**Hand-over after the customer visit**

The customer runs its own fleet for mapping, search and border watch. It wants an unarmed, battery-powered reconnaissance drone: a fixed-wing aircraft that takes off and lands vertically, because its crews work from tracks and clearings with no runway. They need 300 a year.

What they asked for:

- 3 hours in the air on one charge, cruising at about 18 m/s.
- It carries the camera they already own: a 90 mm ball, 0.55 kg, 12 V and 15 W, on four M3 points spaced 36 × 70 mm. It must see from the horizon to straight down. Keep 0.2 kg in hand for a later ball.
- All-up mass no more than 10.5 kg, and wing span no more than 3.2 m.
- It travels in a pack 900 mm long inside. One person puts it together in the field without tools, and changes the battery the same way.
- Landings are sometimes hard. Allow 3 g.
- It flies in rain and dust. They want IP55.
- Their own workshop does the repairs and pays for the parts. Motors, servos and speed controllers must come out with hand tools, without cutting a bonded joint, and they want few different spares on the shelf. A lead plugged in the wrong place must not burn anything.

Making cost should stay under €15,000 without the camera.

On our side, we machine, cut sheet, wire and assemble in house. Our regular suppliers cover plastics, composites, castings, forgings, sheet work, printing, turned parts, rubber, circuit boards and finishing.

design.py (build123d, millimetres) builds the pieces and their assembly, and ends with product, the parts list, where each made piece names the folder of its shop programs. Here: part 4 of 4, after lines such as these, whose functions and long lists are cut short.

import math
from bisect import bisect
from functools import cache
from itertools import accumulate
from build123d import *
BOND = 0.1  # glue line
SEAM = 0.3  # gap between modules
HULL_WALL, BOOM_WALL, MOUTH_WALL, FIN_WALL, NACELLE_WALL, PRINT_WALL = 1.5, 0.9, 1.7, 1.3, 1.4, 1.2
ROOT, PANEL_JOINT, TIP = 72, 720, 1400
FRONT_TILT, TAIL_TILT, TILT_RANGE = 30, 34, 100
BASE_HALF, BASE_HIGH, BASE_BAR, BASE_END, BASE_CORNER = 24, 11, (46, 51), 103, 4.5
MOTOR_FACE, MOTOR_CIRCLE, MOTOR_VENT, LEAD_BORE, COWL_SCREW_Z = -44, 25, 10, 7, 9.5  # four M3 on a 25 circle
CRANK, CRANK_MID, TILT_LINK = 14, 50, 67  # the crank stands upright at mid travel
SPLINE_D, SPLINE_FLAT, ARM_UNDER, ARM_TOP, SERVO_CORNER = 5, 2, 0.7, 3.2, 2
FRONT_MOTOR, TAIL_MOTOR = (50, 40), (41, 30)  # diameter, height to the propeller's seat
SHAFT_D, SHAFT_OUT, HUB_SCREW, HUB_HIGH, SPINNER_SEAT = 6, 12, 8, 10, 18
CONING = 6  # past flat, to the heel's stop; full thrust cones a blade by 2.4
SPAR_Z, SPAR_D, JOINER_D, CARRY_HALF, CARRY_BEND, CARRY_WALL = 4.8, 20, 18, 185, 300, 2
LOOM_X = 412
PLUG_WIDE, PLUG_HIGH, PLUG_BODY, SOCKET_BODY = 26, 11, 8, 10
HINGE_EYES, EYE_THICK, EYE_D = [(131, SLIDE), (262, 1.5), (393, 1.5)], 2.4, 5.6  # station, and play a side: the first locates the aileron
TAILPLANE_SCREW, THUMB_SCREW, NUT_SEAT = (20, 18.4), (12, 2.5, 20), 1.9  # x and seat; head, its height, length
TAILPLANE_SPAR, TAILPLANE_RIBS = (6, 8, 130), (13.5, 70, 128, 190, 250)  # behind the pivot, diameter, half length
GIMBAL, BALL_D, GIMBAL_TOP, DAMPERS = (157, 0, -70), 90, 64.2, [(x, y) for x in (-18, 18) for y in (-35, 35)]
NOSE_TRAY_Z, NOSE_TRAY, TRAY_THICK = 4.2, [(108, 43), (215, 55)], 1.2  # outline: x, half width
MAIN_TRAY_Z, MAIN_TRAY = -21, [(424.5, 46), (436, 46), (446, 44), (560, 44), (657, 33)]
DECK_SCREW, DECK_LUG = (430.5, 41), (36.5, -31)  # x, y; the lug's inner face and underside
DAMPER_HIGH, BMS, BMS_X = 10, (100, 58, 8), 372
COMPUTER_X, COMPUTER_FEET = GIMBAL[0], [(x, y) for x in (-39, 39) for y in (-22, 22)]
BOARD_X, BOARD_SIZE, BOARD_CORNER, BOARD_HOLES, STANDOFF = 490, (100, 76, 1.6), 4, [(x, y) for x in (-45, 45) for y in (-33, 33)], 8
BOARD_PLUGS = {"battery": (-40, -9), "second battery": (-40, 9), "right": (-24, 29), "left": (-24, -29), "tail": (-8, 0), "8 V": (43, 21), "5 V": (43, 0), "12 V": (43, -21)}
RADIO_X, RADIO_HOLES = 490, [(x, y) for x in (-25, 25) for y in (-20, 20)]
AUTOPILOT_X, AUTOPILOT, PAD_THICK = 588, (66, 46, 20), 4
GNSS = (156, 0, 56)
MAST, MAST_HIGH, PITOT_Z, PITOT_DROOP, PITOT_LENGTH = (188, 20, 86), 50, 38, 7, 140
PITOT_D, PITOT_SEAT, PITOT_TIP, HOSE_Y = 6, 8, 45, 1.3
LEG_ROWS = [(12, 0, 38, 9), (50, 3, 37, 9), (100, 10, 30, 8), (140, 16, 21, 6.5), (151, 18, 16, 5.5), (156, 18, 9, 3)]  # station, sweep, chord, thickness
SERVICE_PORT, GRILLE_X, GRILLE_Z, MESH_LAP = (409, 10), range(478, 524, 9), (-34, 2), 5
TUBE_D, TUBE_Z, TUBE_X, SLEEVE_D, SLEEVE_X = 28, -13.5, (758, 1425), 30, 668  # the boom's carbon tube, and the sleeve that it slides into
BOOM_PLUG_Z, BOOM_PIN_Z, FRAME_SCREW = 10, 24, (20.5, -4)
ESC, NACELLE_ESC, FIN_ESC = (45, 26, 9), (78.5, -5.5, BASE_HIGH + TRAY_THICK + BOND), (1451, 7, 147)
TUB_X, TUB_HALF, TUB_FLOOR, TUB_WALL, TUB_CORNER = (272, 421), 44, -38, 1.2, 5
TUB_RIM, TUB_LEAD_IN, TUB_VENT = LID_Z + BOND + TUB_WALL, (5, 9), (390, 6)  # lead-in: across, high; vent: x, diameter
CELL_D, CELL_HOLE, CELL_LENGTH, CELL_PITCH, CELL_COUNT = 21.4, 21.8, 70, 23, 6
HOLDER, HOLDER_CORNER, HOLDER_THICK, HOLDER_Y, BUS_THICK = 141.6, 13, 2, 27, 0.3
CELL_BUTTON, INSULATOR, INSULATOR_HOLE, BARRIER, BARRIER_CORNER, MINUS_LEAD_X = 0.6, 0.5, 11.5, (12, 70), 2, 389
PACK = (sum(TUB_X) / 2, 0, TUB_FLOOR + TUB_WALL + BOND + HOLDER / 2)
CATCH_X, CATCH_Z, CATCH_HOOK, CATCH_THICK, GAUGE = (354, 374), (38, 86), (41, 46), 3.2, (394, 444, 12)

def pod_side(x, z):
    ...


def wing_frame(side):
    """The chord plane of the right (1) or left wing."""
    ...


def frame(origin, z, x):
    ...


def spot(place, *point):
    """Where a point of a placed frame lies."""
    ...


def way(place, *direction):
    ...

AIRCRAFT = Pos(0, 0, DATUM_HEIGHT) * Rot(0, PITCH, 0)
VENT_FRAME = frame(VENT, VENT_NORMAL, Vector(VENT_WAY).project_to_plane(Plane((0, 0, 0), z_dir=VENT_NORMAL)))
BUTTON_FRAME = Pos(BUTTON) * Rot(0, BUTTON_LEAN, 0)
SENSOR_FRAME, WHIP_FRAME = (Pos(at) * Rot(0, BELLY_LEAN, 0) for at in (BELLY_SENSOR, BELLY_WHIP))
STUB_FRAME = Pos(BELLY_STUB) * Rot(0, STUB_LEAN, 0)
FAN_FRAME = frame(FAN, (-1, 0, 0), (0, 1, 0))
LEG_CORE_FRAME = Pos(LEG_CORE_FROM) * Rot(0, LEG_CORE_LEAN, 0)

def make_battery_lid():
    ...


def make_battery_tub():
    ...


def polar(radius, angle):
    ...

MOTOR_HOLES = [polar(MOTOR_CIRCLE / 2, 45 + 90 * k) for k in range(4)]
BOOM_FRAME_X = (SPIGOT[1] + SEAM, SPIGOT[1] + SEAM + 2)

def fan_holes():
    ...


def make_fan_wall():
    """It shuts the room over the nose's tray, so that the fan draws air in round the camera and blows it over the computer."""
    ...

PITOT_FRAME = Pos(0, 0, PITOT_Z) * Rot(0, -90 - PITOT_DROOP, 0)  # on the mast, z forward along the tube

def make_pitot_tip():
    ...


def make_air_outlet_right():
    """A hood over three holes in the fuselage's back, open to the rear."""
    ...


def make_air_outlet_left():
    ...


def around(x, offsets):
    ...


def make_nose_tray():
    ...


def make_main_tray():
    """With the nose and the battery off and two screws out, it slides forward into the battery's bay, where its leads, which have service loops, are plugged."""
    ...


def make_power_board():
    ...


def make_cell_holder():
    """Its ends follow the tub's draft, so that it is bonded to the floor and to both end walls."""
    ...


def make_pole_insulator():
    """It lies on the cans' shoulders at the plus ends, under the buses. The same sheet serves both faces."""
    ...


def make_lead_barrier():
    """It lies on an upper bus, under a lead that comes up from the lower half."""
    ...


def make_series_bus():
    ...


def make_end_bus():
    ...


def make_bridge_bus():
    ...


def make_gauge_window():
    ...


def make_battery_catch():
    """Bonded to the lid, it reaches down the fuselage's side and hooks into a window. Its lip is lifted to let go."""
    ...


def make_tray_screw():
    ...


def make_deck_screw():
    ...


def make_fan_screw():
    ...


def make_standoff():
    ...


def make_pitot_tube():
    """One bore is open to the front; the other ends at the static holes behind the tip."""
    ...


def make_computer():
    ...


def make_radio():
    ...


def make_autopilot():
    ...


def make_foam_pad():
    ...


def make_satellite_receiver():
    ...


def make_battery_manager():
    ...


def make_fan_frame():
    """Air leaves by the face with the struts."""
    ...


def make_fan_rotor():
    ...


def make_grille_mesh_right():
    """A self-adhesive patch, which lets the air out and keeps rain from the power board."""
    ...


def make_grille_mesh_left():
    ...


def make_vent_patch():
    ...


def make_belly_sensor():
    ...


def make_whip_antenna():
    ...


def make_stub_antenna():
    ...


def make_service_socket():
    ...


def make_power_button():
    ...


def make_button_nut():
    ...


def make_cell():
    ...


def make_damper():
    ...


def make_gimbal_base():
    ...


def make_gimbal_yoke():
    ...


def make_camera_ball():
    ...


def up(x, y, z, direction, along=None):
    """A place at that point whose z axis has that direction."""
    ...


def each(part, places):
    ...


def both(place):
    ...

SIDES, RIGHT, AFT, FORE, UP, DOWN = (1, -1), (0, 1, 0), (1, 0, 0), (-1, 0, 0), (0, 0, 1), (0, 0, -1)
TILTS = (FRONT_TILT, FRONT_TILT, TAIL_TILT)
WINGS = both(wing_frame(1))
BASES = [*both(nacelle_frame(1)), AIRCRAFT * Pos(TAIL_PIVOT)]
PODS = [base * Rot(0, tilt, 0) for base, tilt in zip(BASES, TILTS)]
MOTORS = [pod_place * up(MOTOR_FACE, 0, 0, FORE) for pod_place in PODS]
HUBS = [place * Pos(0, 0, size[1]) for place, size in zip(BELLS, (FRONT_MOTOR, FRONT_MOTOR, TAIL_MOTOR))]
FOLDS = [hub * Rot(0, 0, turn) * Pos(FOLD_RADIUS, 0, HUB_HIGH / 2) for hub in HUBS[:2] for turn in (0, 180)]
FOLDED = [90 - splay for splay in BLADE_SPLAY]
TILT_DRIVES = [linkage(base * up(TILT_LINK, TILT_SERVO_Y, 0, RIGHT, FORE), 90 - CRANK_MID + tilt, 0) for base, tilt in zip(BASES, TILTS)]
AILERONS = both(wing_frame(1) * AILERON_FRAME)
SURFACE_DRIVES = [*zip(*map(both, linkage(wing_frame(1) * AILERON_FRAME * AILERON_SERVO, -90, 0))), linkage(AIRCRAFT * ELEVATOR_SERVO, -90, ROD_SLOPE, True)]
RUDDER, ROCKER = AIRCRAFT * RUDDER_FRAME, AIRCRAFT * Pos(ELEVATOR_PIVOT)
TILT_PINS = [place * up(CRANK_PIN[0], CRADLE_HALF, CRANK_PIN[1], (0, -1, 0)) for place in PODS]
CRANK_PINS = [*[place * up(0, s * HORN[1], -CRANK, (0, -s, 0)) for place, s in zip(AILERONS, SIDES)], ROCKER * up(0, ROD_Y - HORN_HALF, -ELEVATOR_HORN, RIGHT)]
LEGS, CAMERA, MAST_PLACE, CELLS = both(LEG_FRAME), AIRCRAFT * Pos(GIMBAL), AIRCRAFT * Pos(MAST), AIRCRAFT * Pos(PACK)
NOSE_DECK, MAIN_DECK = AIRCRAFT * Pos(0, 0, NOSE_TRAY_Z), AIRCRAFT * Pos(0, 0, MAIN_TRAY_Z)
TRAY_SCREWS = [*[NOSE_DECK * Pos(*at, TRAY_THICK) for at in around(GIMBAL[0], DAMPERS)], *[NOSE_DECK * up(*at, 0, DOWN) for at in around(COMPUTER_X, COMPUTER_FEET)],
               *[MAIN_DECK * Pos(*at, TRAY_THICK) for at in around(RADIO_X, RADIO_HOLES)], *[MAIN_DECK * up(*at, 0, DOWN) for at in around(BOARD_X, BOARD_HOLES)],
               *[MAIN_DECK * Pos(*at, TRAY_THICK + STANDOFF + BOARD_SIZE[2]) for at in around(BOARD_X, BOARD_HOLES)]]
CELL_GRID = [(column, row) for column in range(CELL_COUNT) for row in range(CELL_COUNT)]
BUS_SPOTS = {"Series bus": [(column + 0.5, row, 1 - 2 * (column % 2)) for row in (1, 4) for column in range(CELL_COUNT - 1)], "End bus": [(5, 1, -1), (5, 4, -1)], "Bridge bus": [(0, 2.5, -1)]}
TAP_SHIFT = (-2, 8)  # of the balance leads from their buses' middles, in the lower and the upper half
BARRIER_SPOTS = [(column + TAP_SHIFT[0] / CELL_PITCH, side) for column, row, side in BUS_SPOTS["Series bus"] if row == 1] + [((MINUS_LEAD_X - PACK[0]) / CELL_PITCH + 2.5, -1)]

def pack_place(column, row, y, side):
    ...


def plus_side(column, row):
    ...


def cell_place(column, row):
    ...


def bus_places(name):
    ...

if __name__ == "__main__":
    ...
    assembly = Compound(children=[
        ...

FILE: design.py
        MAST_PLACE * PITOT_FRAME * Pos(0, 0, PITOT_SEAT) * make_pitot_tube(),  # Pitot tube-1
        MAST_PLACE * PITOT_FRAME * Pos(0, 0, PITOT_LENGTH - PITOT_TIP) * make_pitot_tip(),  # Pitot tip-1
        both(VENT_FRAME)[0] * make_air_outlet_right(),  # Air outlet right-1
        both(VENT_FRAME)[1] * make_air_outlet_left(),  # Air outlet left-1
        AIRCRAFT * STUB_FRAME * make_stub_antenna(),  # Stub antenna-1
        AIRCRAFT * WHIP_FRAME * make_whip_antenna(),  # Whip antenna-1
        AIRCRAFT * SENSOR_FRAME * make_belly_sensor(),  # Belly sensor-1
        AIRCRAFT * up(SERVICE_PORT[0], pod_side(*SERVICE_PORT) + 0.3, SERVICE_PORT[1], RIGHT) * make_service_socket(),  # Service socket-1
        AIRCRAFT * BUTTON_FRAME * make_power_button(),  # Power button-1
        AIRCRAFT * BUTTON_FRAME * Pos(0, 0, -2.7) * make_button_nut(),  # Button nut-1
        NOSE_DECK * make_nose_tray(),  # Nose tray-1
        NOSE_DECK * Pos(COMPUTER_X, 0, TRAY_THICK) * make_computer(),  # Computer-1
        AIRCRAFT * make_fan_wall(),  # Fan wall-1
        AIRCRAFT * FAN_FRAME * make_fan_frame(),  # Fan frame-1
        AIRCRAFT * FAN_FRAME * make_fan_rotor(),  # Fan rotor-1
        *each(make_fan_screw(), [AIRCRAFT * FAN_FRAME * up(*at, -PRINT_WALL, DOWN) for at in fan_holes()[:2]]),  # Fan screw
        AIRCRAFT * make_grille_mesh_right(),  # Grille mesh right-1
        AIRCRAFT * make_grille_mesh_left(),  # Grille mesh left-1
        AIRCRAFT * Pos(GNSS) * make_satellite_receiver(),  # Satellite receiver-1
        *each(make_damper(), [CAMERA * Pos(*at, GIMBAL_TOP) for at in DAMPERS]),  # Damper
        CAMERA * make_gimbal_base(),  # Gimbal base-1
        CAMERA * make_gimbal_yoke(),  # Gimbal yoke-1
        CAMERA * make_camera_ball(),  # Camera ball-1
        MAIN_DECK * make_main_tray(),  # Main tray-1
        *each(make_standoff(), [MAIN_DECK * Pos(*at, TRAY_THICK) for at in around(BOARD_X, BOARD_HOLES)]),  # Standoff
        MAIN_DECK * Pos(BOARD_X, 0, TRAY_THICK + STANDOFF) * make_power_board(),  # Power board-1
        MAIN_DECK * up(RADIO_X, 0, 0, DOWN) * make_radio(),  # Radio-1
        MAIN_DECK * Pos(AUTOPILOT_X, 0, TRAY_THICK) * make_foam_pad(),  # Foam pad-1
        MAIN_DECK * Pos(AUTOPILOT_X, 0, TRAY_THICK + PAD_THICK) * make_autopilot(),  # Autopilot-1
        *each(make_deck_screw(), both(Pos(*DECK_SCREW, MAIN_TRAY_Z + TRAY_THICK))),  # Deck screw
        *each(make_tray_screw(), TRAY_SCREWS),  # Tray screw
        AIRCRAFT * make_battery_tub(),  # Battery tub-1
        AIRCRAFT * make_battery_lid(),  # Battery lid-1
        AIRCRAFT * make_gauge_window(),  # Gauge window-1
        *each(make_battery_catch(), [AIRCRAFT * Pos(sum(CATCH_X) / 2, 0, 0) * Rot(0, 0, turn) for turn in (0, 180)]),  # Battery catch
        *each(make_cell_holder(), [CELLS * frame((0, s * HOLDER_Y, 0), (0, s, 0), (-s, 0, 0)) for s in SIDES]),  # Cell holder
        *each(make_cell(), [cell_place(*at) for at in CELL_GRID]),  # Cell
        *each(make_pole_insulator(), [CELLS * up(0, s * (CELL_LENGTH / 2 - (CELL_BUTTON + INSULATOR) / 2), 0, (0, s, 0)) for s in SIDES]),  # Pole insulator
        *each(make_lead_barrier(), [pack_place(column, 4, side * (CELL_LENGTH / 2 + BUS_THICK + BOND / 2), side) for column, side in BARRIER_SPOTS]),  # Lead barrier
        AIRCRAFT * up(TUB_VENT[0], 0, TUB_FLOOR - BOND / 2, DOWN) * make_vent_patch(),  # Vent patch-1
        *each(make_series_bus(), bus_places("Series bus")),  # Series bus
        *each(make_end_bus(), bus_places("End bus")),  # End bus
        bus_places("Bridge bus")[0] * make_bridge_bus(),  # Bridge bus-1
        CELLS * Pos(BMS_X - PACK[0], 0, HOLDER / 2 + BOND) * make_battery_manager(),  # Battery manager-1
    ])

    def copies(name, *numbers):
        return [f"{name}-{n}" for n in numbers]

    def block(name, k, count):
        """The k-th lot of so many copies."""
        return copies(name, *range(k * count + 1, (k + 1) * count + 1))

    def listed(vector):
        return [round(v, 4) for v in vector]

    def put(what, place=None, direction=UP, travel=20):
        step = {"put": [what] if isinstance(what, str) else what}
        return step if place is None else step | {"from": listed(way(place, *direction)), "travel": travel}

    def put_by(what, place, *moves):
        return {"put": [what], "path": [listed(way(place, *move)) for move in moves]}

    def group(name, *steps):
        return {"group": name, "steps": list(steps)}

    def hinge(name, on, place, axis, span=None, **more):
        return {"name": name, "type": "hinge", "on": on, "moves": name, "at": listed(place.position), "axis": listed(way(place, *axis))} | ({"range": span} if span else {}) | more

    def made(material, finish, *names):
        return {name: {"folder": name.lower().replace(" ", "_").replace("-", "_"), "material": material, "finish": finish} for name in names}

    def hands(*names):
        return [f"{name} {hand}" for name in names for hand in ("right", "left")]

    def thread(d, pitch, start, end, male=False):
        return {"male": male, "d": d, "pitch": pitch, "from": list(start), "to": list(end)}

    def tapped(spots, z0, z1):
        return [thread(3, 0.5, (x, y, z0), (x, y, z1)) for x, y in spots]

    def unit(name, material, finish, grams, threads=None):
        return {"bought": name, "material": material, "finish": finish, "grams": grams} | ({"threads": threads} if threads else {})

    def bell_threads(size):
        return tapped([(HUB_SCREW, 0), (-HUB_SCREW, 0)], size[1], size[1] - 5.5) + tapped([(0, 0)], size[1] + SHAFT_OUT, size[1] + SHAFT_OUT - 8)

    WHITE, BLACK, DARK, ANODISED = "#dfe3e4 paint", "#1b1c1e paint", "#17181a plastic", "#202124 anodised"
    FRONT_UNIT, TAIL_UNIT = "brushless outrunner motor 4225, 220 KV, 50 V 1400 W", "brushless outrunner motor 3515, 300 KV, 50 V 750 W"
    TILT_UNIT, SURFACE_UNIT = "brushless steel-geared servo 15 mm, 8 V 3 A, 2.5 N m", "steel-geared wing servo 10 mm, 8 V 1.5 A, 0.9 N m"
    GIMBAL_UNIT, BEARING_UNIT = "camera gimbal with brushless pan and tilt motor drives, encoders and slip ring, 12 V 15 W", "flanged ball bearing F695-2RS, 5 x 13 x 4"
    BUTTON_UNIT, CONNECTOR = "sealed latching on-off button, M16 barrel with nut, 60 V 1 A", "blind-mate connector with floating contacts, 2 of 90 A and 12 of 3 A"
    FAN_UNIT, MESH = "axial fan 40 x 40 x 10, 12 V, 11 m3/h", "self-adhesive water-repellent vent mesh 58 x 46"
    ARM_THREAD = [thread(2, 0.4, (CRANK, 0, ARM_UNDER), (CRANK, 0, ARM_TOP))]
    pieces = {
        **made("PA6", WHITE, *hands("Nose", "Fuselage", "Inner upper skin", "Inner lower skin", "Outer upper skin", "Outer lower skin"), "Battery lid"),
        **made("PA6-GF30", WHITE, *hands("Nacelle", "Fin")),
        **made("PA6 V0", DARK, "Battery tub"),
        **made("PA12", WHITE, "Boom", *hands("Tailplane", "Inner aileron", "Outer aileron", "Servo cover"), "Rudder", "Fin cover", "Nose cap", "Leg mount"),
        **made("PA12", BLACK, "Front cowl", "Tail cowl", "Front spinner", "Tail spinner", *hands("Outer rib", "Air outlet"), "Wing latch", "Wing lock", "Tailplane plate",
               "Pitot mast", "Pitot tip", "Leg", "Battery catch", "Nose latch"),
        **made("PA12", DARK, "Tailplane rocker", "Boom spigot", "Tail skid"),
        **made("PA12", "white plastic", *hands("Root rib", "Tip rib"), "Nacelle rib", "Hinge eye", "Boom frame", "Sleeve frame", "Nose ring", "Nose plug post", "Fan wall", "Spar frame"),
        **made("resin", "#101418 plastic", "Gauge window"),
        **made("aluminium 7075-T6", ANODISED, "Tilt base", "Motor cradle", "Blade yoke", "Carry-through"),
        **made("aluminium 6061-T6", "aluminium", "Tilt link", "Surface link", "Elevator rod", "Controller tray", "Nose tray", "Main tray"),
        **made("stainless steel 303", "stainless steel", "Tilt axle", "Bearing spacer"),
        **made("ABS V0", DARK, "Cell holder"),
        **made("PC V0", DARK, "Pole insulator", "Lead barrier"),
        **made("steel DC01", "nickel steel", "Series bus", "End bus", "Bridge bus"),
        **made("FR4", "green plastic", "Power board"),
        # Every machine screw goes in with medium thread locker; the thumb screw has a nylon locking patch
        "Motor screw": {"bought": "ISO4762 M3x8"}, "Hub screw": {"bought": "ISO4762 M3x14"}, "Spinner screw": {"bought": "ISO4762 M3x12"}, "Cowl screw": {"bought": "ISO4762 M2.5x6"},
        "Fork screw": {"bought": "ISO7380 M3x12"}, "Servo screw": {"bought": "ISO7380 M3x5"}, "Tray screw": {"bought": "ISO7380 M3x5"},
        "Cover screw": {"bought": "TAPPING 2.2x9.5"}, "Leg screw": {"bought": "TAPPING 2.9x9.5"}, "Deck screw": {"bought": "TAPPING 2.9x9.5"},
        "Frame screw": {"bought": "TAPPING 2.9x9.5"}, "Fan screw": {"bought": "TAPPING 4.2x9.5"}, "Controller screw": {"bought": "ISO4762 M2.5x6"}, "Rocker nut": {"bought": "ISO4032 M3"},
        "Thumb screw": unit("knurled thumb screw M3 x 20, low, head 12 x 2.5, with locking patch", "stainless steel 303", "blackened steel", 3.1, [thread(3, 0.5, (0, 0, 0), (0, 0, -THUMB_SCREW[2]), True)]),
        "Crank pin": {"bought": "ISO2338 3x10"}, "Tilt pin": {"bought": "ISO2338 3x8"}, "Pivot pin": {"bought": "ISO2338 3x28"}, "Locating pin": {"bought": "ISO2338 4x20"},
        "Blade screw": unit("precision shoulder screw 4 x 10, M3 x 4, 12.9", "alloy steel 12.9", "blackened steel", 1.8, [thread(3, 0.5, (0, 0, -0.5), (0, 0, -4), True)]),
        "Link screw": unit("precision shoulder screw 3 x 2.7, M2, 12.9", "alloy steel 12.9", "blackened steel", 0.5, [thread(2, 0.4, (0, 0, -0.3), (0, 0, -2.5), True)]),
        "Standoff": unit("hexagon standoff M3 x 8, female-female, 5.5 across flats, brass", "brass", "brass", 1.3, tapped([(0, 0)], 0, 4) + tapped([(0, 0)], STANDOFF, 4)),
        "Bearing outer ring": unit(BEARING_UNIT, "bearing steel 100Cr6", "steel", 2), "Bearing inner ring": unit(BEARING_UNIT, "bearing steel 100Cr6", "steel", 0.8),
        "Spar": unit("telescoping carbon fibre tube 20 x 18.1, with a glass ply in its bore", "carbon fibre", DARK, 57), "Joiner": unit("carbon fibre tube 18 x 16", "carbon fibre", DARK, 23),
        "Hinge rod": unit("carbon fibre rod 3", "carbon fibre", DARK, 6), "Rudder rod": unit("carbon fibre rod 3", "carbon fibre", DARK, 2),
        "Boom tube": unit("roll-wrapped carbon fibre tube 28 x 26", "carbon fibre", DARK, 88), "Boom sleeve": unit("telescoping carbon fibre tube 30 x 28.1", "carbon fibre", DARK, 30),
        "Tailplane spar": unit("carbon fibre tube 8 x 6", "carbon fibre", DARK, 9), "Pitot tube": unit("pitot-static tube 6 with two hose nipples", "stainless steel 304", "stainless steel", 16),
        "Leg core": unit("pultruded carbon fibre strip 12 x 4", "carbon fibre", DARK, 10),
        "Tilt servo": unit(TILT_UNIT, "aluminium", ANODISED, 40), "Tilt servo arm": unit(TILT_UNIT, "steel", "steel", 3, ARM_THREAD),
        "Surface servo": unit(SURFACE_UNIT, "aluminium", ANODISED, 23), "Surface servo arm": unit(SURFACE_UNIT, "steel", "steel", 3, ARM_THREAD),
        "Rudder servo shaft": unit(SURFACE_UNIT, "steel", "steel", 2),
        "Front stator": unit(FRONT_UNIT, "steel", ANODISED, 175, tapped(MOTOR_HOLES, 0, 6)),
        "Front bell": unit(FRONT_UNIT, "steel", ANODISED, 110, bell_threads(FRONT_MOTOR)),
        "Tail stator": unit(TAIL_UNIT, "steel", ANODISED, 80, tapped(MOTOR_HOLES, 0, 6)),
        "Tail bell": unit(TAIL_UNIT, "steel", ANODISED, 55, bell_threads(TAIL_MOTOR)),
        "Right blade": unit("folding propeller blade 18 x 8, anticlockwise", "carbon fibre", DARK, 15), "Left blade": unit("folding propeller blade 18 x 8, clockwise", "carbon fibre", DARK, 15),
        "Tail propeller": unit("propeller 12 x 8", "carbon fibre", DARK, 19),
        "Cable bush": unit("push-in rubber grommet for a 10 hole, bore 7", "rubber", "black rubber", 0.4),
        "Motor controller": unit("potted brushless motor controller 52 V 50 A with an 8 V 5 A servo supply, IP67", "aluminium", ANODISED, 30),
        "Computer": unit("carrier with two computing modules, air-data sensor and heat sink, 12 V 25 W", "aluminium", ANODISED, 190, tapped(COMPUTER_FEET, 0, 5)),
        "Fan frame": unit(FAN_UNIT, "PBT-GF30", DARK, 9.9), "Fan rotor": unit(FAN_UNIT, "PBT-GF30", DARK, 6.8),
        **{name: unit(MESH, "fabric", "grey fabric", 0.4) for name in hands("Grille mesh")}, "Vent patch": unit("self-adhesive pressure-relief membrane 14, acrylic on nylon fleece", "fabric", "white fabric", 0.1),
        "Radio": unit("two-band data radio 12 V 10 W", "aluminium", "aluminium", 85, tapped(RADIO_HOLES, 0, 5)),
        "Autopilot": unit("autopilot with two inertial sensors and barometer, 5 V 3 W", "aluminium", ANODISED, 60),
        "Foam pad": unit("self-adhesive damping foam pad 4 mm", "foam", "grey foam", 2),
        "Satellite receiver": unit("satellite receiver with patch antenna and compass, 5 V 0.3 W", "ABS", DARK, 22),
        "Battery manager": unit("battery management board 12S 90 A with protection, main switch, precharge, fuse, thermistor, fuel gauge and charge lamps", "FR4", "green plastic", 55),
        "Belly sensor": unit("range finder and navigation camera module, 5 V 1 W", "ABS", DARK, 16),
        "Whip antenna": unit("blade antenna 4.4 to 4.9 GHz", "ABS", DARK, 8), "Stub antenna": unit("swept blade antenna 2.2 to 2.5 GHz", "ABS", DARK, 7),
        "Service socket": unit("sealed USB-C panel socket", "PA6", DARK, 4),
        "Power button": unit(BUTTON_UNIT, "aluminium", "#2b8fc4 anodised", 9, [thread(16, 1, (0, 0, 0), (0, 0, -15), True)]),
        "Button nut": unit(BUTTON_UNIT, "nickel brass", "nickel", 2.4, [thread(16, 1, (0, 0, 0), (0, 0, -3))]),
        "Socket": unit(f"{CONNECTOR}, socket", "PA6", DARK, 6), "Plug": unit(f"{CONNECTOR}, plug", "PA6", DARK, 6),
        "Cell": unit("lithium-ion cell 21700, 3.6 V 6.5 Ah, 26 A", "nickel steel", "#3f7f5f plastic", 74),
        "Damper": unit("rubber vibration mount 10 x 10, M3 stud and tapped hole", "rubber", "black rubber", 2, [thread(3, 0.5, (0, 0, 0), (0, 0, -3.5), True), *tapped([(0, 0)], DAMPER_HIGH, DAMPER_HIGH - 4.5)]),
        "Gimbal base": unit(GIMBAL_UNIT, "aluminium", "#3a3d42 paint", 110, tapped(DAMPERS, GIMBAL_TOP, GIMBAL_TOP - 4)),
        "Gimbal yoke": unit(GIMBAL_UNIT, "aluminium", "#6b7078 paint", 130), "Camera ball": unit(GIMBAL_UNIT, "aluminium", "#6b7078 paint", 310),
    }

    bodies, joints, loops, drives, joins, stops, order = {"airframe": []}, [], [], [], [], [], []

    def join(how, first, *others):
        joins.extend([first, other, how] for other in others)

    def drive(joint, by, rated, peak, speed):
        drives.append({"joint": joint, "by": by, "rated": rated, "peak": peak, "speed": speed, "brake": False})

    def four_bar(name, places, pin, arm, bar_copy, pin_screw):
        """The servo's arm and the link, which close a parallelogram on the crank pin."""
        bodies.update({f"{name} servo": [arm, pin_screw], f"{name} link": [bar_copy]})
        joints.extend([hinge(f"{name} servo", "airframe", places[1], UP), hinge(f"{name} link", f"{name} servo", places[2], UP)])
        loops.append({"between": [f"{name} link", name], "at": listed(pin.position), "axis": listed(way(pin, *UP))})

    # Tilts and rotors: right, left, tail
    for k, name in enumerate(("right", "left", "tail")):
        n, size, tilt, rotor = k + 1, "Front" if k < 2 else "Tail", f"{name} tilt", f"{name} rotor"
        base, pod_place, hub = BASES[k], PODS[k], HUBS[k]
        stator_copy, bell_copy, cowl_copy, spinner_copy = (f"{size} {what}-{k % 2 + 1}" for what in ("stator", "bell", "cowl", "spinner"))
        outers, inners, spacers = (block(what, k, 2) for what in ("Bearing outer ring", "Bearing inner ring", "Bearing spacer"))
        propeller, servo_unit = f"Blade yoke-{n}" if k < 2 else "Tail propeller-1", [f"Tilt servo-{n}", f"Tilt servo arm-{n}"]
        blades = {f"{name} blade {i + 1}": (f"{name.title()} blade-{i + 1}", 2 * k + i) for i in range(2 * (k < 2))}
        opened = {"after": dict.fromkeys(blades, -FOLDED[k])} if blades else {}
        bodies[tilt] = [f"Motor cradle-{n}", stator_copy, cowl_copy, f"Tilt pin-{n}", f"Cable bush-{n}", *outers, *block("Motor screw", k, 4), *block("Cowl screw", k, 2)]
        bodies[rotor] = [bell_copy, propeller, spinner_copy, f"Spinner screw-{n}", *block("Hub screw", k, 2), *block("Blade screw", k, len(blades))]
        joints += [hinge(tilt, "airframe", base, RIGHT, [-TILTS[k], TILT_RANGE - TILTS[k]], **opened), hinge(rotor, tilt, MOTORS[k], UP, **opened)]
        for blade_name, (copy, i) in blades.items():
            bodies[blade_name] = [copy]
            joints.append(hinge(blade_name, rotor, FOLDS[i], RIGHT, [-FOLDED[k] - CONING, 0], holds_by="load"))
            stops.append({"joint": blade_name, "at": -FOLDED[k] - CONING, "between": [copy, propeller]})
        four_bar(tilt, TILT_DRIVES[k], TILT_PINS[k], servo_unit[1], f"Tilt link-{n}", f"Link screw-{n}")
        drive(tilt, servo_unit, 1, 2.5, 300)
        drive(rotor, [stator_copy, bell_copy], *((1.2, 1.6, 39000) if k < 2 else (0.45, 0.6, 56400)))
        join("press", f"Motor cradle-{n}", f"Tilt pin-{n}", f"Cable bush-{n}", *outers)
        join("press", f"Tilt base-{n}", *spacers)
        controller = [put(f"Controller tray-{n}", base), put(block("Controller screw", k, 2), base), put(f"Motor controller-{n}", base)] * (k < 2)
        order.append(group(
            f"{name} unit", put(f"Motor cradle-{n}"), put(f"Cable bush-{n}", pod_place, AFT, 70), put([stator_copy, bell_copy], pod_place, FORE), put(block("Motor screw", k, 4), pod_place, AFT, 70),
            put(cowl_copy, pod_place, AFT, 110), put(block("Cowl screw", k, 2), pod_place, AFT, 90),
            *[put([outers[i], inners[i]], base, (0, s, 0)) for i, s in enumerate(SIDES)], put(f"Tilt base-{n}", base, AFT, 70),
            *[put(spacers[i], base, (0, s, 0)) for i, s in enumerate(SIDES)], put(f"Tilt axle-{n}", base, RIGHT, 60), put(servo_unit, base, RIGHT, 50), put(block("Servo screw", k, 2), base, RIGHT, 30),
            put(f"Tilt link-{n}", base, AFT, 115), put(f"Link screw-{n}", base, RIGHT), put(f"Tilt pin-{n}", base, RIGHT, 25), *controller))

    def rotor_steps(k):
        """The unit slides into its fork and gets its propeller."""
        name, n, hub = ("right", "left", "tail")[k], k + 1, HUBS[k]
        steps = [put(f"@{name} unit", BASES[k], FORE, 140), *[put(block("Fork screw", 2 * k + i, 2), BASES[k], (0, s, 0)) for i, s in enumerate(SIDES)],
                 put(f"Blade yoke-{n}" if k < 2 else "Tail propeller-1", hub), put(block("Hub screw", k, 2), hub),
                 put(f"Front spinner-{n}" if k < 2 else "Tail spinner-1", hub, UP, 30), put(f"Spinner screw-{n}", hub, UP, 30)]
        for i in range(2 * (k < 2)):
            steps += [put(f"{name.title()} blade-{i + 1}", FOLDS[2 * k + i], AFT), put(f"Blade screw-{2 * k + i + 1}", FOLDS[2 * k + i], RIGHT)]
        return steps

    # Wings
    for k, (hand, s) in enumerate(zip(("right", "left"), SIDES)):
        n, wing, flap, name = k + 1, WINGS[k], AILERONS[k], f"{hand} aileron"
        out, inward = (0, s, 0), (0, -s, 0)
        top, bottom, outer_top, outer_bottom, root_rib, tip_rib, outer_rib, first, second = (f"{what} {hand}-1" for what in (
            "Inner upper skin", "Inner lower skin", "Outer upper skin", "Outer lower skin", "Root rib", "Tip rib", "Outer rib", "Inner aileron", "Outer aileron"))
        servo_unit, nacelle = [f"Surface servo-{n}", f"Surface servo arm-{n}"], [f"{half}-{n}" for half in hands("Nacelle")]
        nacelle_rib, eyes = f"Nacelle rib-{n}", block("Hinge eye", k, len(HINGE_EYES))
        bodies[name] = [first, second, f"Hinge rod-{n}", f"Crank pin-{n}"]
        joints.append(hinge(name, "airframe", flap, RIGHT, [-20, 20]))
        four_bar(name, SURFACE_DRIVES[k], CRANK_PINS[k], servo_unit[1], f"Surface link-{n}", f"Link screw-{n + 3}")
        drive(name, servo_unit, 0.35, 0.9, 400)
        join("glue", top, bottom, root_rib, tip_rib, nacelle_rib, *nacelle)
        join("glue", bottom, root_rib, tip_rib, nacelle_rib)
        join("glue", root_rib, f"Spar-{n}", f"Plug-{n}", f"Locating pin-{n}")
        join("glue", tip_rib, f"Socket-{n + 2}")
        join("glue", *nacelle)
        join("glue", nacelle_rib, *nacelle)
        join("glue", f"Controller tray-{n}", f"Motor controller-{n}")
        join("glue", outer_top, outer_bottom, outer_rib, *eyes)
        join("glue", outer_bottom, outer_rib)
        join("glue", f"Servo cover {hand}-1", servo_unit[0])
        join("glue", outer_rib, f"Joiner-{n}", f"Plug-{n + 2}", f"Locating pin-{n + 2}", f"Wing latch-{n}")
        join("glue", first, second, f"Hinge rod-{n}", f"Crank pin-{n}")
        join("glue", second, f"Hinge rod-{n}")
        join("snap", f"Wing latch-{n}", tip_rib)
        join("snap", "Wing lock-1", root_rib)
        order += [
            group(f"{hand} spar", put(f"Spar-{n}"), put(root_rib, wing, inward, 35), put(nacelle_rib, wing, out, 140), put(tip_rib, wing, out, 35),
                  put([f"Plug-{n}", f"Locating pin-{n}"], wing, inward), put(f"Socket-{n + 2}", wing, out)),
            group(f"{hand} inner wing", put(bottom), put(f"@{hand} spar", wing, UP, 30), put(top, wing, UP, 30),
                  *[put_by(half, BASES[k], (0, 32 * side, 0.1), (-9, 0, 2), (0, 0, 50)) for half, side in zip(nacelle, SIDES)], *rotor_steps(k)),
            group(f"{hand} aileron", put(first), put(second, flap, out), put(eyes, flap, FORE), put(f"Hinge rod-{n}", flap, out, 545)),
            group(f"{hand} outer frame", put(outer_rib), put(f"Joiner-{n}", wing, inward, 180), put([f"Plug-{n + 2}", f"Locating pin-{n + 2}"], wing, inward),
                  put(f"Wing latch-{n}", wing), put(f"@{hand} aileron", flap, out)),
            group(f"{hand} aileron drive", put(f"Servo cover {hand}-1"), put(servo_unit, wing, UP, 35)),
            group(f"{hand} outer wing", put(outer_bottom), put(f"@{hand} outer frame", wing, UP, 35), put(outer_top, wing, UP, 30),
                  put(f"@{hand} aileron drive", wing, DOWN, 30), put(block("Cover screw", k + 2, 2), wing, DOWN),
                  put(f"Surface link-{n}", flap, DOWN), put([f"Link screw-{n + 3}", f"Crank pin-{n}"], flap, inward))]

    # Tail. The elevator's servo comes out on the boom's frame, once the horn's pin is pushed out; the rudder's comes out on the skid
    LEFT, body = (0, -1, 0), AIRCRAFT
    elevator_unit, rudder_unit = ["Surface servo-3", "Surface servo arm-3"], ["Surface servo-4", "Rudder servo shaft-1"]
    halves, fins = ([f"{name}-1" for name in hands(what)] for what in ("Tailplane", "Fin"))
    bodies["tailplane"] = ["Tailplane rocker-1", "Rocker nut-1", "Pivot pin-1", "Crank pin-3", *halves, "Tailplane spar-1", "Tailplane plate-1", "Thumb screw-1"]
    bodies["rudder"] = ["Rudder-1", "Rudder rod-1", rudder_unit[1]]
    joints += [hinge("tailplane", "airframe", ROCKER, RIGHT, [-15, 15]), hinge("rudder", "airframe", RUDDER, UP, [-25, 25])]
    four_bar("tailplane", SURFACE_DRIVES[2], CRANK_PINS[2], elevator_unit[1], "Elevator rod-1", "Link screw-6")
    drive("tailplane", elevator_unit, 0.35, 0.9, 350)
    drive("rudder", rudder_unit, 0.35, 0.9, 400)
    for pair in (halves, fins):
        join("glue", *pair)
    join("glue", "Boom tube-1", "Boom-1", *fins)
    join("glue", "Boom-1", *fins)
    join("glue", "Tailplane spar-1", *halves)
    join("glue", "Tailplane plate-1", *halves)
    join("glue", "Tailplane rocker-1", "Rocker nut-1")
    join("press", "Tailplane rocker-1", "Pivot pin-1", "Crank pin-3")
    join("press", "Rudder-1", rudder_unit[1])
    join("glue", "Tail skid-1", rudder_unit[0])
    join("glue", "Boom frame-1", "Plug-5", "Locating pin-5", elevator_unit[0])
    join("glue", "Fin cover-1", "Motor controller-3")
    join("snap", "Boom spigot-1", "Boom-1")
    order += [
        group("rudder drive", put("Tail skid-1"), put(rudder_unit, RUDDER)),
        group("elevator drive", put("Boom frame-1"), put(["Plug-5", "Locating pin-5"], body, FORE, 25), put(elevator_unit, body, RIGHT, 35), put("Elevator rod-1", body, AFT, 30), put("Link screw-6", body, LEFT)),
        group("rocker", put("Tailplane rocker-1"), put("Rocker nut-1", body, DOWN)),
        group("fin cover", put("Fin cover-1"), put("Motor controller-3", body, LEFT)),
        group("boom", put(fins[1]), *[put(what, body, RIGHT, 60) for what in ("Boom tube-1", fins[0], "@fin cover", block("Cover screw", 0, 4))], put("Boom-1", body, FORE, 480),
              put("Rudder-1", RUDDER, AFT, 60), put("Rudder rod-1", RUDDER, DOWN, 260), put("@rudder drive", RUDDER, DOWN, 65), put("Cover screw-9", body, LEFT),
              put("@rocker", body, UP, 30), put("Pivot pin-1", body, RIGHT, 35), put("@elevator drive", body, FORE, 430), put(block("Frame screw", 0, 2), body, FORE, 60),
              put("Crank pin-3", body, RIGHT, 30), *rotor_steps(2)),
        group("tailplane", put(halves[1]), put("Tailplane spar-1", body, RIGHT, 135), put(halves[0], body, RIGHT, 135), put("Tailplane plate-1", body))]

    gimbal_unit, tray_screws = ["Gimbal base-1", "Gimbal yoke-1", "Camera ball-1"], [block("Tray screw", k, 4) for k in range(5)]
    bodies.update({"camera pan": [gimbal_unit[1]], "camera tilt": [gimbal_unit[2]]})
    joints += [hinge("camera pan", "airframe", CAMERA, UP), hinge("camera tilt", "camera pan", CAMERA, RIGHT, [-100, 15])]
    drive("camera pan", gimbal_unit[:2], 0.15, 0.3, 120)
    drive("camera tilt", gimbal_unit[1:], 0.1, 0.2, 120)
    join("glue", "Fuselage right-1", "Fuselage left-1", "Service socket-1")
    join("glue", "Nose right-1", "Nose left-1", "Pitot mast-1")
    for n, hand in enumerate(("right", "left"), 1):
        join("glue", f"Fuselage {hand}-1", "Nose ring-1", "Leg mount-1", "Spar frame-1", "Sleeve frame-1", "Boom spigot-1", "Belly sensor-1", "Whip antenna-1", "Stub antenna-1",
             "Power button-1", f"Socket-{n}", f"Air outlet {hand}-1", f"Grille mesh {hand}-1", f"Nose latch-{n}")
        join("glue", f"Nose {hand}-1", "Nose tray-1", "Fan wall-1", "Nose cap-1", "Satellite receiver-1")
        join("glue", f"Leg-{n}", f"Leg core-{n}")
        join("snap", f"Battery catch-{n}", f"Fuselage {hand}-1")
        join("snap", f"Nose latch-{n}", f"Nose {hand}-1")
    join("glue", "Spar frame-1", "Carry-through-1", "Socket-6")
    join("glue", "Boom spigot-1", "Socket-5", "Boom sleeve-1")
    join("glue", "Sleeve frame-1", "Boom sleeve-1")
    join("glue", "Fan wall-1", "Nose tray-1")
    join("glue", "Nose ring-1", "Socket-7", "Leg mount-1")
    join("glue", "Nose plug post-1", "Nose tray-1", "Plug-7")
    join("glue", "Foam pad-1", "Main tray-1", "Autopilot-1")
    join("glue", "Pitot tube-1", "Pitot mast-1", "Pitot tip-1")
    pitot, button = MAST_PLACE * PITOT_FRAME, AIRCRAFT * BUTTON_FRAME
    order += [
        group("main deck", put("Main tray-1"), put("Radio-1", body, DOWN), put(tray_screws[2], body), put(block("Standoff", 0, 4), body), put(tray_screws[3], body, DOWN, 25),
              put("Power board-1", body), put(tray_screws[4], body), put("Foam pad-1", body), put("Autopilot-1", body)),
        group("spar frame", put("Spar frame-1"), put("Carry-through-1", body, AFT, 25), put("Socket-6", body)),
        group("nose ring", put("Nose ring-1"), put("Socket-7", body, FORE), put("Leg mount-1", body, AFT)),
        *[group(f"leg {n}", put(f"Leg-{n}"), put(f"Leg core-{n}", leg * LEG_CORE_FRAME, DOWN, 140)) for n, leg in enumerate(LEGS, 1)],
        group("spigot", put("Boom spigot-1"), put("Socket-5", body, AFT), put("Boom sleeve-1", body, FORE, 70), put("Sleeve frame-1", body, FORE)),
        group("fuselage", put("Fuselage left-1"), put_by("@spar frame", body, (0, 20, 0), (0, 240, -3.8)), put(["Power button-1", "Button nut-1"], body, RIGHT, 30),
              *[put(what, body, RIGHT, 70) for what in ("@nose ring", "Belly sensor-1", "Whip antenna-1", "Stub antenna-1", "@spigot")],
              put_by("Fuselage right-1", body, (0, 20, 0), (0, 180, 3.2)), put(["Socket-1", "Service socket-1"], WINGS[0], RIGHT), put("Socket-2", WINGS[1], LEFT),
              *[put(f"Air outlet {hand}-1", place) for hand, place in zip(("right", "left"), both(VENT_FRAME))],
              put(["Nose latch-1", "Grille mesh right-1"], body, RIGHT), put(["Nose latch-2", "Grille mesh left-1"], body, LEFT),
              *[step for i, s in enumerate(SIDES) for step in (put(f"@leg {i + 1}", LEGS[i], UP, 30), put(f"Leg screw-{i + 1}", LEGS[i], (0, s, 0), 12))],
              put("@main deck", body, FORE, 480), put(block("Deck screw", 0, 2), body, UP, 130)),
        group("fan", put("Fan wall-1"), put(["Fan frame-1", "Fan rotor-1"], body, FORE), put(block("Fan screw", 0, 2), body, AFT)),
        group("nose deck", put("Nose tray-1"), put("@fan", body), put("Computer-1", body), put(tray_screws[1], body, DOWN), put("Nose plug post-1", body), put("Plug-7", body, AFT)),
        group("camera", put(gimbal_unit), put(block("Damper", 0, 4), body)),
        group("payload", put("@nose deck"), put("@camera", body, DOWN), put(tray_screws[0], body, UP, 35)),
        group("nose", put("Nose left-1"), *[put(what, body, RIGHT, 70) for what in ("@payload", "Satellite receiver-1", "Nose right-1")], put("Nose cap-1", body, FORE),
              put("Pitot mast-1", body), put("Pitot tube-1", pitot, UP, 30), put("Pitot tip-1", pitot, UP, 50))]

    # Battery
    cells = block("Cell", 0, len(CELL_GRID))
    buses = [(f"{name}-{n}", *at) for name, spots in BUS_SPOTS.items() for n, at in enumerate(spots, 1)]
    for holder in copies("Cell holder", 1, 2):
        join("glue", holder, *cells, "Battery tub-1", "Battery manager-1")
    for copy, column, row, _ in buses:
        reach = CELL_COUNT / 2 if copy.startswith("Bridge") else 1.5
        join("weld", copy, *[cell for cell, (c, r) in zip(cells, CELL_GRID) if abs(c - column) < 1 and abs(r - row) < reach])
    insulators, barriers = copies("Pole insulator", 1, 2), [(f"Lead barrier-{n}", *at) for n, at in enumerate(BARRIER_SPOTS, 1)]
    for insulator, s in zip(insulators, SIDES):
        join("glue", insulator, *[cell for cell, at in zip(cells, CELL_GRID) if plus_side(*at) == s])
    for barrier, column, side in barriers:
        join("glue", barrier, *[copy for copy, c, row, s in buses if copy.startswith("Series") and (row, s) == (4, side) and abs(c - column) < 1])
    join("glue", "Battery lid-1", "Battery tub-1", "Gauge window-1", *copies("Battery catch", 1, 2))
    join("glue", "Battery tub-1", "Plug-6", "Vent patch-1")
    order += [
        group("lid", put("Battery lid-1"), put("Gauge window-1", body), put("Battery catch-1", body, RIGHT), put("Battery catch-2", body, LEFT)),
        group("battery", put("Cell holder-1"), put(cells, body, LEFT, 70), put("Cell holder-2", body, LEFT),
              *[put(insulator, body, (0, s, 0)) for insulator, s in zip(insulators, SIDES)],
              *[put([copy for copy, *_, side in layer if side == s], body, (0, s, 0)) for layer in (buses, barriers) for s in SIDES],
              put("Battery manager-1", body), put("Battery tub-1", body, DOWN, 120), put(["Plug-6", "Vent patch-1"], body, DOWN), put("@lid", body, UP, 80))]

    # The modules go together in the field, without tools
    order += [put("@fuselage"), put("@nose", body, FORE, 100), put("@boom", body, AFT, 140),
              *[put(f"@{hand} inner wing", WINGS[k], (0, SIDES[k], 0), 125) for k, hand in enumerate(("right", "left"))], put("Wing lock-1", body * wing_frame(0), UP, 70),
              *[put(f"@{hand} outer wing", WINGS[k], (0, SIDES[k], 0), 120) for k, hand in enumerate(("right", "left"))],
              put("@tailplane", body), put("Thumb screw-1", body, UP, 25), put("@battery", body, UP, 180)]

    # Cables, as runs of points in the aircraft's axes or in a part's own
    def run(*points, place=AIRCRAFT, side=1, on="airframe"):
        return [(on, spot(place, x, side * y, z)) for x, y, z in points]

    def cable(d, finish, *runs):
        points = [point for points in runs for point in points]
        ahead = [(b[1] - a[1]).normalized() for a, b in zip(points, points[1:])]
        ways = [(a + b).normalized() for a, b in zip(ahead[:1] + ahead, ahead + ahead[-1:])]
        return {"d": d, "finish": finish, "through": [[on, listed(at), listed(heading)] for (on, at), heading in zip(points, ways)]}

    def board_plug(name, dy=0, rise=0):
        x, y = BOARD_PLUGS[name]
        return BOARD_X + x, y + dy, MAIN_TRAY_Z + TRAY_THICK + STANDOFF + BOARD_SIZE[2] + rise

    def loop(x, y, z, radius, shift, flat=False):
        """A service loop, upright or flat, that begins at that point heading aft, and ends beside it."""
        turn = [(radius * math.sin(k * math.pi / 4), radius * (1 - math.cos(k * math.pi / 4)), shift * k / 8) for k in range(9)]
        return [(x + along, y - across, z + aside) if flat else (x + along, y + aside, z + across) for along, across, aside in turn]

    def slack(y, z):
        """One wave in a bay of the wing, so that the tilt unit can be drawn out to its plugs."""
        return [(LOOM_X + dx, y + dy, z) for dx, dy in ((-3, 16), (21, 50), (0, 80), (-21, 110), (-8, 140))]

    RED, POWER, SIGNAL = "#b3261e rubber", "black rubber", "grey rubber"
    SERVO_CORES = ((-1.3, POWER), (0, RED), (1.3, SIGNAL))  # servo leads are flat; the other looms are sheathed, with all their cores
    XT60, XT30 = 28.5, 19  # how high a mated pair stands on the board
    TO_MANAGER = [(-38.7, 88), (-38.7, 100), (-38.3, 105), (-34.5, 109.5), (-BMS[1] / 2, 109.5)]
    PILOT_Z = MAIN_TRAY_Z + TRAY_THICK + PAD_THICK + AUTOPILOT[2]

    def servo_lead(across, *runs):
        return [cable(1.2, colour, *[[(on, at + way(AIRCRAFT, *across) * d) for on, at in points] for points in runs]) for d, colour in SERVO_CORES]

    def phase_leads(k, start):
        """Three leads of 16 AWG, from the base through the cowl's slot and the grommet. They hang in a bow that straightens in cruise."""
        in_pod = [(-8, -10.3, 10), (-21, -6.5, 5), (-32, -0.8, 0.5), (-37.5, 0, 0), (MOTOR_FACE, 0, 0)]
        return [cable(3, POWER, run(*[(x + dz * (z < BASE_HIGH), y + dy, z + dz) for x, y, z in start], place=BASES[k]),
                      run(*[(x, y + dy, z + dz) for x, y, z in in_pod], place=PODS[k], on=f"{('right', 'left', 'tail')[k]} tilt"))
                for dy, dz in ((-1.55, -0.9), (1.55, -0.9), (0, 1.8))]

    def balance_lead(column, row, side):
        x, y = PACK[0] + (column - (CELL_COUNT - 1) / 2) * CELL_PITCH + TAP_SHIFT[row > 1], 36.4
        socket = BMS_X - BMS[0] / 2 + 3 + 0.6 * (x - TUB_X[0] - 20)
        return cable(1, SIGNAL, run(*([(x, 35.8, 14), (x, y, 28)] if row == 1 else [(x, 35.8, 80)]), (x, y, 92), (x, y, 103), ((x + socket) / 2, 33.5, 109), (socket, BMS[1] / 2, 110), side=side))

    def boom_lead(side, k):
        """The k-th lead on that side: from the boom's plug, beside the tube, and then under it."""
        course = [(914, 21.5, 55), (935, 18, 80), (965, 17.5, 86), (1030, 17.5, 88), (1095, 16.4, 112), (1160, 16, 132), (1226, 16, 148), (1310, 16.3, 155), (1400, 16.3, 155), (1420, 16.3, 155), (1428, 16.3, 155)]
        start = side * (9.5 - 4 * k), 9 - 2.5 * k
        return [(BOOM_FRAME_X[0] + PLUG_BODY, *start), (903, start[0] * 1.2, start[1] - 2 - k),
                *[(x, side * y, TUBE_Z + z) for x, radius, angle in course for z, y in [polar(radius, angle + 12 * k)]]]

    cables = [
        # In the pack, leads of 10 AWG are soldered along the end and bridge buses, so that no steel carries more than one cell's current. Each balance lead begins at a fusible resistor
        cable(5.5, POWER, run((404, -38.1, -23), (404, -38.1, 10), (396.5, -38.4, 26), (MINUS_LEAD_X, -38.7, 44), *[(MINUS_LEAD_X, *at) for at in TO_MANAGER])),
        cable(5.5, RED, run((404, -38.1, 46), *[(404, *at) for at in TO_MANAGER])),
        cable(5.5, POWER, run((287, -38.1, -23), (287, -38.1, 92))),
        *[balance_lead(*at) for at in BUS_SPOTS["Series bus"] + BUS_SPOTS["Bridge bus"]],
        cable(2, SIGNAL, run((422, 0, 109), (432, 0, 106.5), (442, 0, 100), (448, 0, 91), (450, 0, 82))),
        # The battery's leads and those from the tail and the belly are long enough to be plugged with the main tray drawn forward
        *[cable(3.2, colour, run((451, y, 63.5), (459, y, 59.5), (bow - 14, y, 58), (bow, (y + pad) / 2, 43), (bow - 14, pad, 28), (460, pad, 28),
                                 board_plug(name, pad - BOARD_PLUGS[name][1], XT60), board_plug(name, pad - BOARD_PLUGS[name][1])))
          for colour, y, bow, name, pad in ((POWER, -7.6, 500, "battery", -12.6), (POWER, -3.5, 506, "second battery", 5.4), (RED, 3.5, 498, "battery", -5.4), (RED, 7.6, 500, "second battery", 12.6))],
        cable(2, SIGNAL, run((558, 0, 48), (554, 0, 42), (544, 0, 42), (510, 0, 62), (470, 0, 63), (457, 0, 60), (451, 0, 63.5))),
        cable(2, SIGNAL, run((447.5, 0, 63.5), (449, 0, 58.5), (458, 0, 56.3), (480, 0, 53), (520, -7, 38), (556, -12, 22), (564, -12, 12), (565, -12, PILOT_Z))),
        cable(3, SIGNAL, run(board_plug("5 V"), (537, 0, -3), (546, 0, -1), (555, 0, -1))),
        cable(3, RED, run(board_plug("8 V"), (537, 20, -3), (546, 18, -1), (555, 17, -1))),
        cable(2, RED, run(board_plug("12 V", 2), (537, -18, -5), (543, -16, -4), (547, -14, -10), (547, -12, -22), (540, -11, -29), (521, -10, -29))),
        cable(3, RED, run(board_plug("12 V"), (533, -25, -1), (522, -38, 3), (470, -48, 0), (420, -50, -2), (300, -50, -2), (268, -50, 6), (252, -38, 26), (238, -16, 44), (223.3, -8, 48))),
        cable(3, SIGNAL, run((223.3, -3, 48), (241, -10, 47), (256, -35, 32), (270, -48, 13), (300, -50, 6), (420, -50, 6), (470, -50, 7), (540, -43, 1), (562, -33, -5), (572, -23, -5))),
        cable(3, SIGNAL, run((223.3, 8, 48), (238, 16, 44), (252, 38, 26), (268, 50, 6), (300, 50, -4), (405, 50, -4), (438, 50, -9), (447, 49, -20), (449, 37, -29), (450, 22, -29), (459, 17, -29))),
        cable(2, SIGNAL, run((409, 51.8, 10), (406, 47.5, 10), (398, 46, 10), (300, 47, 10), (270, 47, 15), (256, 35, 32), (241, 10, 47), (223.3, 3, 48))),
        *[cable(d, colour, run((205, y, 48), (197, y, 46), (192, y, 40), (191, y, 33.4))) for d, colour, y in ((3, RED, -8.1), (3, SIGNAL, -2.7), (2, SIGNAL, 2.7), (3, SIGNAL, 8.1))],
        cable(3, SIGNAL, run((157, 0, -5.8), (157, 0, 5.4))),
        cable(2, SIGNAL, run((173.5, 0, 61), (180, 1, 58), (183, 2.7, 50), (183, 2.7, 33.4))),
        *[cable(1.2, colour, run((97, y, 53), (97, y, 55.5), (100.5, y, 56), (108, y, 52), (117, y, 42), (119, y, 33.4))) for y, colour in ((-0.7, POWER), (0.7, RED))],
        *[cable(2.5, "clear", run((-5, y, PITOT_Z + 0.6), (-2, y, PITOT_Z - 2), (0, y, PITOT_Z - 9), (0, y, -10), (0, y - 1.1, -52.6), place=MAST_PLACE)) for y in (HOSE_Y, -HOSE_Y)],
        cable(2, POWER, run((459, -8, -30), (452, -10, -33), (450, -13, -39), (457, -16, -43.5), (490, -16, -43), (497, -10, -43), (490, -3, -43), (478, 0, -44), (474.2, 0, -49.7))),
        cable(2, POWER, run((521, -16, -29), (560, -16, -31), *[(x, -y, z) for x, y, z in loop(600, 15, -30, 15, 3, True)], (640, -6, -31), (666, 0, -33.5), (690, 0, -32), (715, 0, -30.6), (726.9, 0, -30.4))),
        cable(2, SIGNAL, run((528, 0, -41.3), (531, 0, -37), (540, 0, -35), (575, 0, -36), (586, 8, -35), (575, 17, -34), (557, 17, -31), (549, 14, -27), (546, 10, -19), (548, 8, -9), (555, 8, -6))),
        cable(5, RED, run(board_plug("tail"), board_plug("tail", 0, XT30), (487, 0, 19), (500, 0, 23), (550, -2, 18), *loop(612, -2, 17, 17, -7), (720, -5, 12), (840, -5, BOOM_PLUG_Z), (878, -5, BOOM_PLUG_Z))),
        cable(3, SIGNAL, run((562, 8, PILOT_Z), (565, 8, 11), (576, 8, 14), *loop(640, 7, 13, 22, 5), (720, 8, 12), (840, 6, BOOM_PLUG_Z), (878, 6, BOOM_PLUG_Z))),
        cable(3, RED, run(*boom_lead(-1, 0), (1444, -4, -22), (1451, 0, 5), (1453, 2.5, 60), (1453, 2.5, 124.5))),
        cable(3, POWER, run(*boom_lead(-1, 1), (1440, -1, -23), (1447, 1.5, 5), (1449, 2.5, 60), (1449, 2.5, 124.5))),
        cable(2, SIGNAL, run(*boom_lead(1, 1), (1436, 3, -24), (1441, 2.5, 5), (1442, 2.5, 124.5))),
        *servo_lead(UP, run((BOOM_FRAME_X[0] + PLUG_BODY, 0, 9), (905, -1, 8), (912, -14, 7.5), (918.4, -18, 7.5))),
        cable(2.5, SIGNAL, run(*boom_lead(1, 0), (1460, 5, -25), (1476, 4, -17), (1462, 4, -8), (1456, 0, -1), (1468, -2, 3), (1485.5, 0, -1))),
        *servo_lead(RIGHT, run((1460, 2.5, 169.5), (1463, 0, 186), (1472, -2, 202)), run((92, -4, -30), (84, -7, -17), (82, -10, -7.5), place=BASES[2])),
        *phase_leads(2, [(66, 1.5, -85.2), (66, 0, -54), (61, -4, -30), (55.5, -10.3, -13), (54.8, -10.5, -1), (50, -10.5, 6), (40, -10.5, 11), (22, -10.3, 20)])]
    for k, (hand, s) in enumerate(zip(("right", "left"), SIDES)):
        wing, base, root = {"place": WINGS[k], "side": s}, {"place": BASES[k], "side": s}, ROOT + SEAM + PLUG_BODY
        back = NACELLE_ESC[0] + ESC[0] / 2
        cables += [
            cable(5.5, RED if s > 0 else POWER, run((422, 6, 109), (432, 6, 107), (442, 6, 100.5), (448, 6, 91.5), (450, 6, 82), side=s)),
            cable(5, RED, run(board_plug("right"), board_plug("right", 0, 22), (460, 33, 22), (447, 40, 21), (433, 46, 25), (421, 48, 33), side=s), run((416, 54, 2.5), (416, ROOT - SOCKET_BODY, SPAR_Z), **wing)),
            cable(3, SIGNAL, run((566, 23, 0), (556, 33, 5), (530, 43, 12), (470, 48, 13), (440, 50, 14), (414, 50, 21), (405, 49, 33), side=s),
                  run((404, 54, 3), (404, ROOT - SOCKET_BODY, SPAR_Z), **wing)),
            cable(5, RED, run((406, root, SPAR_Z), (406, 230, 4.2), *slack(230, 6.5), (406, 396, 4.2), *slack(400, 6.5), (406, 570, 4.2), (406, 590, 4.2), (400, 603, 6.5), (386, 607.4, 12), **wing),
                  run((120, -4.6, 16), (back, -4.6, 17), **base)),
            cable(2, SIGNAL, run((411.5, root, SPAR_Z), (411.5, 230, 3), *slack(230, 2), (411.5, 396, 3), *slack(400, 2), (411.5, 572, 2.5), (411.5, 592, 2.5), (405, 606, 2.5), (390, 608.5, 5), **wing),
                  run((128, -3.5, 10), (108, -3, 11.5), (back, -1, 14), **base)),
            *servo_lead(RIGHT, run((back, -12, 14), (107, -12, 12), (109, -11, 5), (104, -9, 0.5), (95, -8, 0), place=BASES[k])),
            *[cable(1.2, colour, run(*[(416 - d, y, z) for y, z in ((root, SPAR_Z), (230, 2), (245, -1), (380, -1), (396, 2), (412, -1), (570, -1), (590, 2.5), (612, 4), (634, 4.2))],
                                     (416 - d, PANEL_JOINT - SEAM / 2 - SOCKET_BODY, SPAR_Z), **wing)) for d, colour in SERVO_CORES],
            *[cable(1.2, colour, run((416 - d, PANEL_JOINT + SEAM / 2 + PLUG_BODY, SPAR_Z), (417 - d, 750, 3), (428 - d, 770 + d / 2, -3), (440, 774 + d, -4.7), (450, 774.5 + d, -4.9), (460, 775 + d, -4.3),
                                     (470, 776 + d, -1), (483.3, 776.5 + d, 2), **wing)) for d, colour in SERVO_CORES],
            *phase_leads(k, [(back - ESC[0], -10.3, 16.5), (44, -10.3, 17), (24, -10.3, 22)])]

    blades_open = {stop["joint"]: stop["at"] + CONING for stop in stops}
    tilted = lambda angle: {f"{name} tilt": angle - tilt for name, tilt in zip(("right", "left", "tail"), TILTS)}
    spun = lambda turns: {"right rotor": 360 * turns, "left rotor": -360 * turns, "tail rotor": 360 * turns}
    product = {
        "name": "Three-rotor tilting VTOL camera aircraft", "yearly": 300, "pieces": pieces, "bodies": bodies, "joins": joins, "joints": joints, "loops": loops, "stops": stops, "drives": drives,
        # The camera ball is the payload; the 0.2 kg more is a reserve for another ball
        "balances": True, "tools": [{"on": "Camera ball-1", "at": listed(CAMERA.position), "payload_kg": 0.2}],
        # 43 V (36 to 50.4), 840 Wh: from the cells through the battery manager's fuse and main switch, the pack's plug and two XT60 in parallel to the power board;
        #   37 A in hover, 76 A at peak. Three sensorless controllers (50 A): each front one is limited to 29 A from the pack (37 A in its motor), by an XT60, the root plug and the
        #   wing's 14 AWG pair; the tail one to 16 A (19 A), by an XT30 and the boom's plug. So no cell gives over 26 A, and at 36 V the thrust is still 1.4 times the weight.
        #   The grey looms bring their commands and the tilts' from the autopilot, and the fuel gauge's count to it from the battery manager.
        # 8 V, 5 A, three times: each controller's own supply feeds the tilt servo beside it (3 A stalled).
        # 8 V, 5 A (6 A for moments): step-down on the power board, to the autopilot's servo rail, for four surface servos (1.5 A stalled). Every servo has its own position sensor.
        # 5 V, 2 A: step-down on the power board, with the voltage signal, to the autopilot, and on to the belly sensor.
        # 12 V, 4.5 A: step-down on the power board, to the radio and, by the nose's plug, the computer, which feeds its fan, the gimbal, the satellite receiver and the service socket.
        #   Each of the board's three rails has a plug of its own series, so that no lead fits another rail: JST VH for 8 V, JST XH for 5 V, Micro-Fit 3.0 (2 x 2) for 12 V.
        # Stop: the button on the back opens the battery manager's main switch, through two signal contacts of the pack's plug, and so cuts every drive. There are no brakes.
        # The front rotors are started and stopped with their pods near level, where the folded blades clear the nacelles' forks
        "cables": cables, "order": order,
        "show": [{"move": tilted(8) | {"camera pan": 60, "camera tilt": -30}, "seconds": 0.4},
                 {"move": blades_open | spun(1), "seconds": 0.7},
                 {"move": tilted(90) | spun(3) | {"camera pan": -60}, "seconds": 1, "steady": True},
                 {"move": spun(5) | {"camera pan": 0, "camera tilt": -85}, "seconds": 0.8, "steady": True},
                 {"move": tilted(0) | spun(8) | {"tailplane": -12}, "seconds": 1.3, "steady": True},
                 {"move": spun(10) | {"right aileron": 18, "left aileron": -18, "rudder": 22, "tailplane": 12, "camera pan": 90, "camera tilt": -35}, "seconds": 0.9, "steady": True},
                 {"move": spun(12) | {"right aileron": -18, "left aileron": 18, "rudder": -22, "tailplane": 0, "camera pan": 180}, "seconds": 0.9, "steady": True}],
        # The loads, alike on both sides, are full thrust, a landing at 3 g and the tailplane's lift at 25 m/s; all last for moments only.
        "spec": {"grams": 9500, "size": [1550, 2800, None], "volts": 43, "run_hours": 3,
                 "loads": [*[{"on": f"Motor cradle-{n}", "newtons": thrust, "way": listed(way(motor, *UP)), "at": listed(motor.position)} for n, motor, thrust in ((1, MOTORS[0], 60), (3, MOTORS[2], 29))],
                           {"on": "Leg-1", "newtons": 125, "way": list(UP), "at": listed(spot(LEGS[0], LEG_ROWS[-2][1], 0, LEG_ROWS[-2][0]))},
                           {"on": "Tailplane right-1", "newtons": 12, "way": listed(way(ROCKER, *UP)), "at": listed(spot(ROCKER, TAILPLANE_SPAR[0], 135, 17))}]},
    }
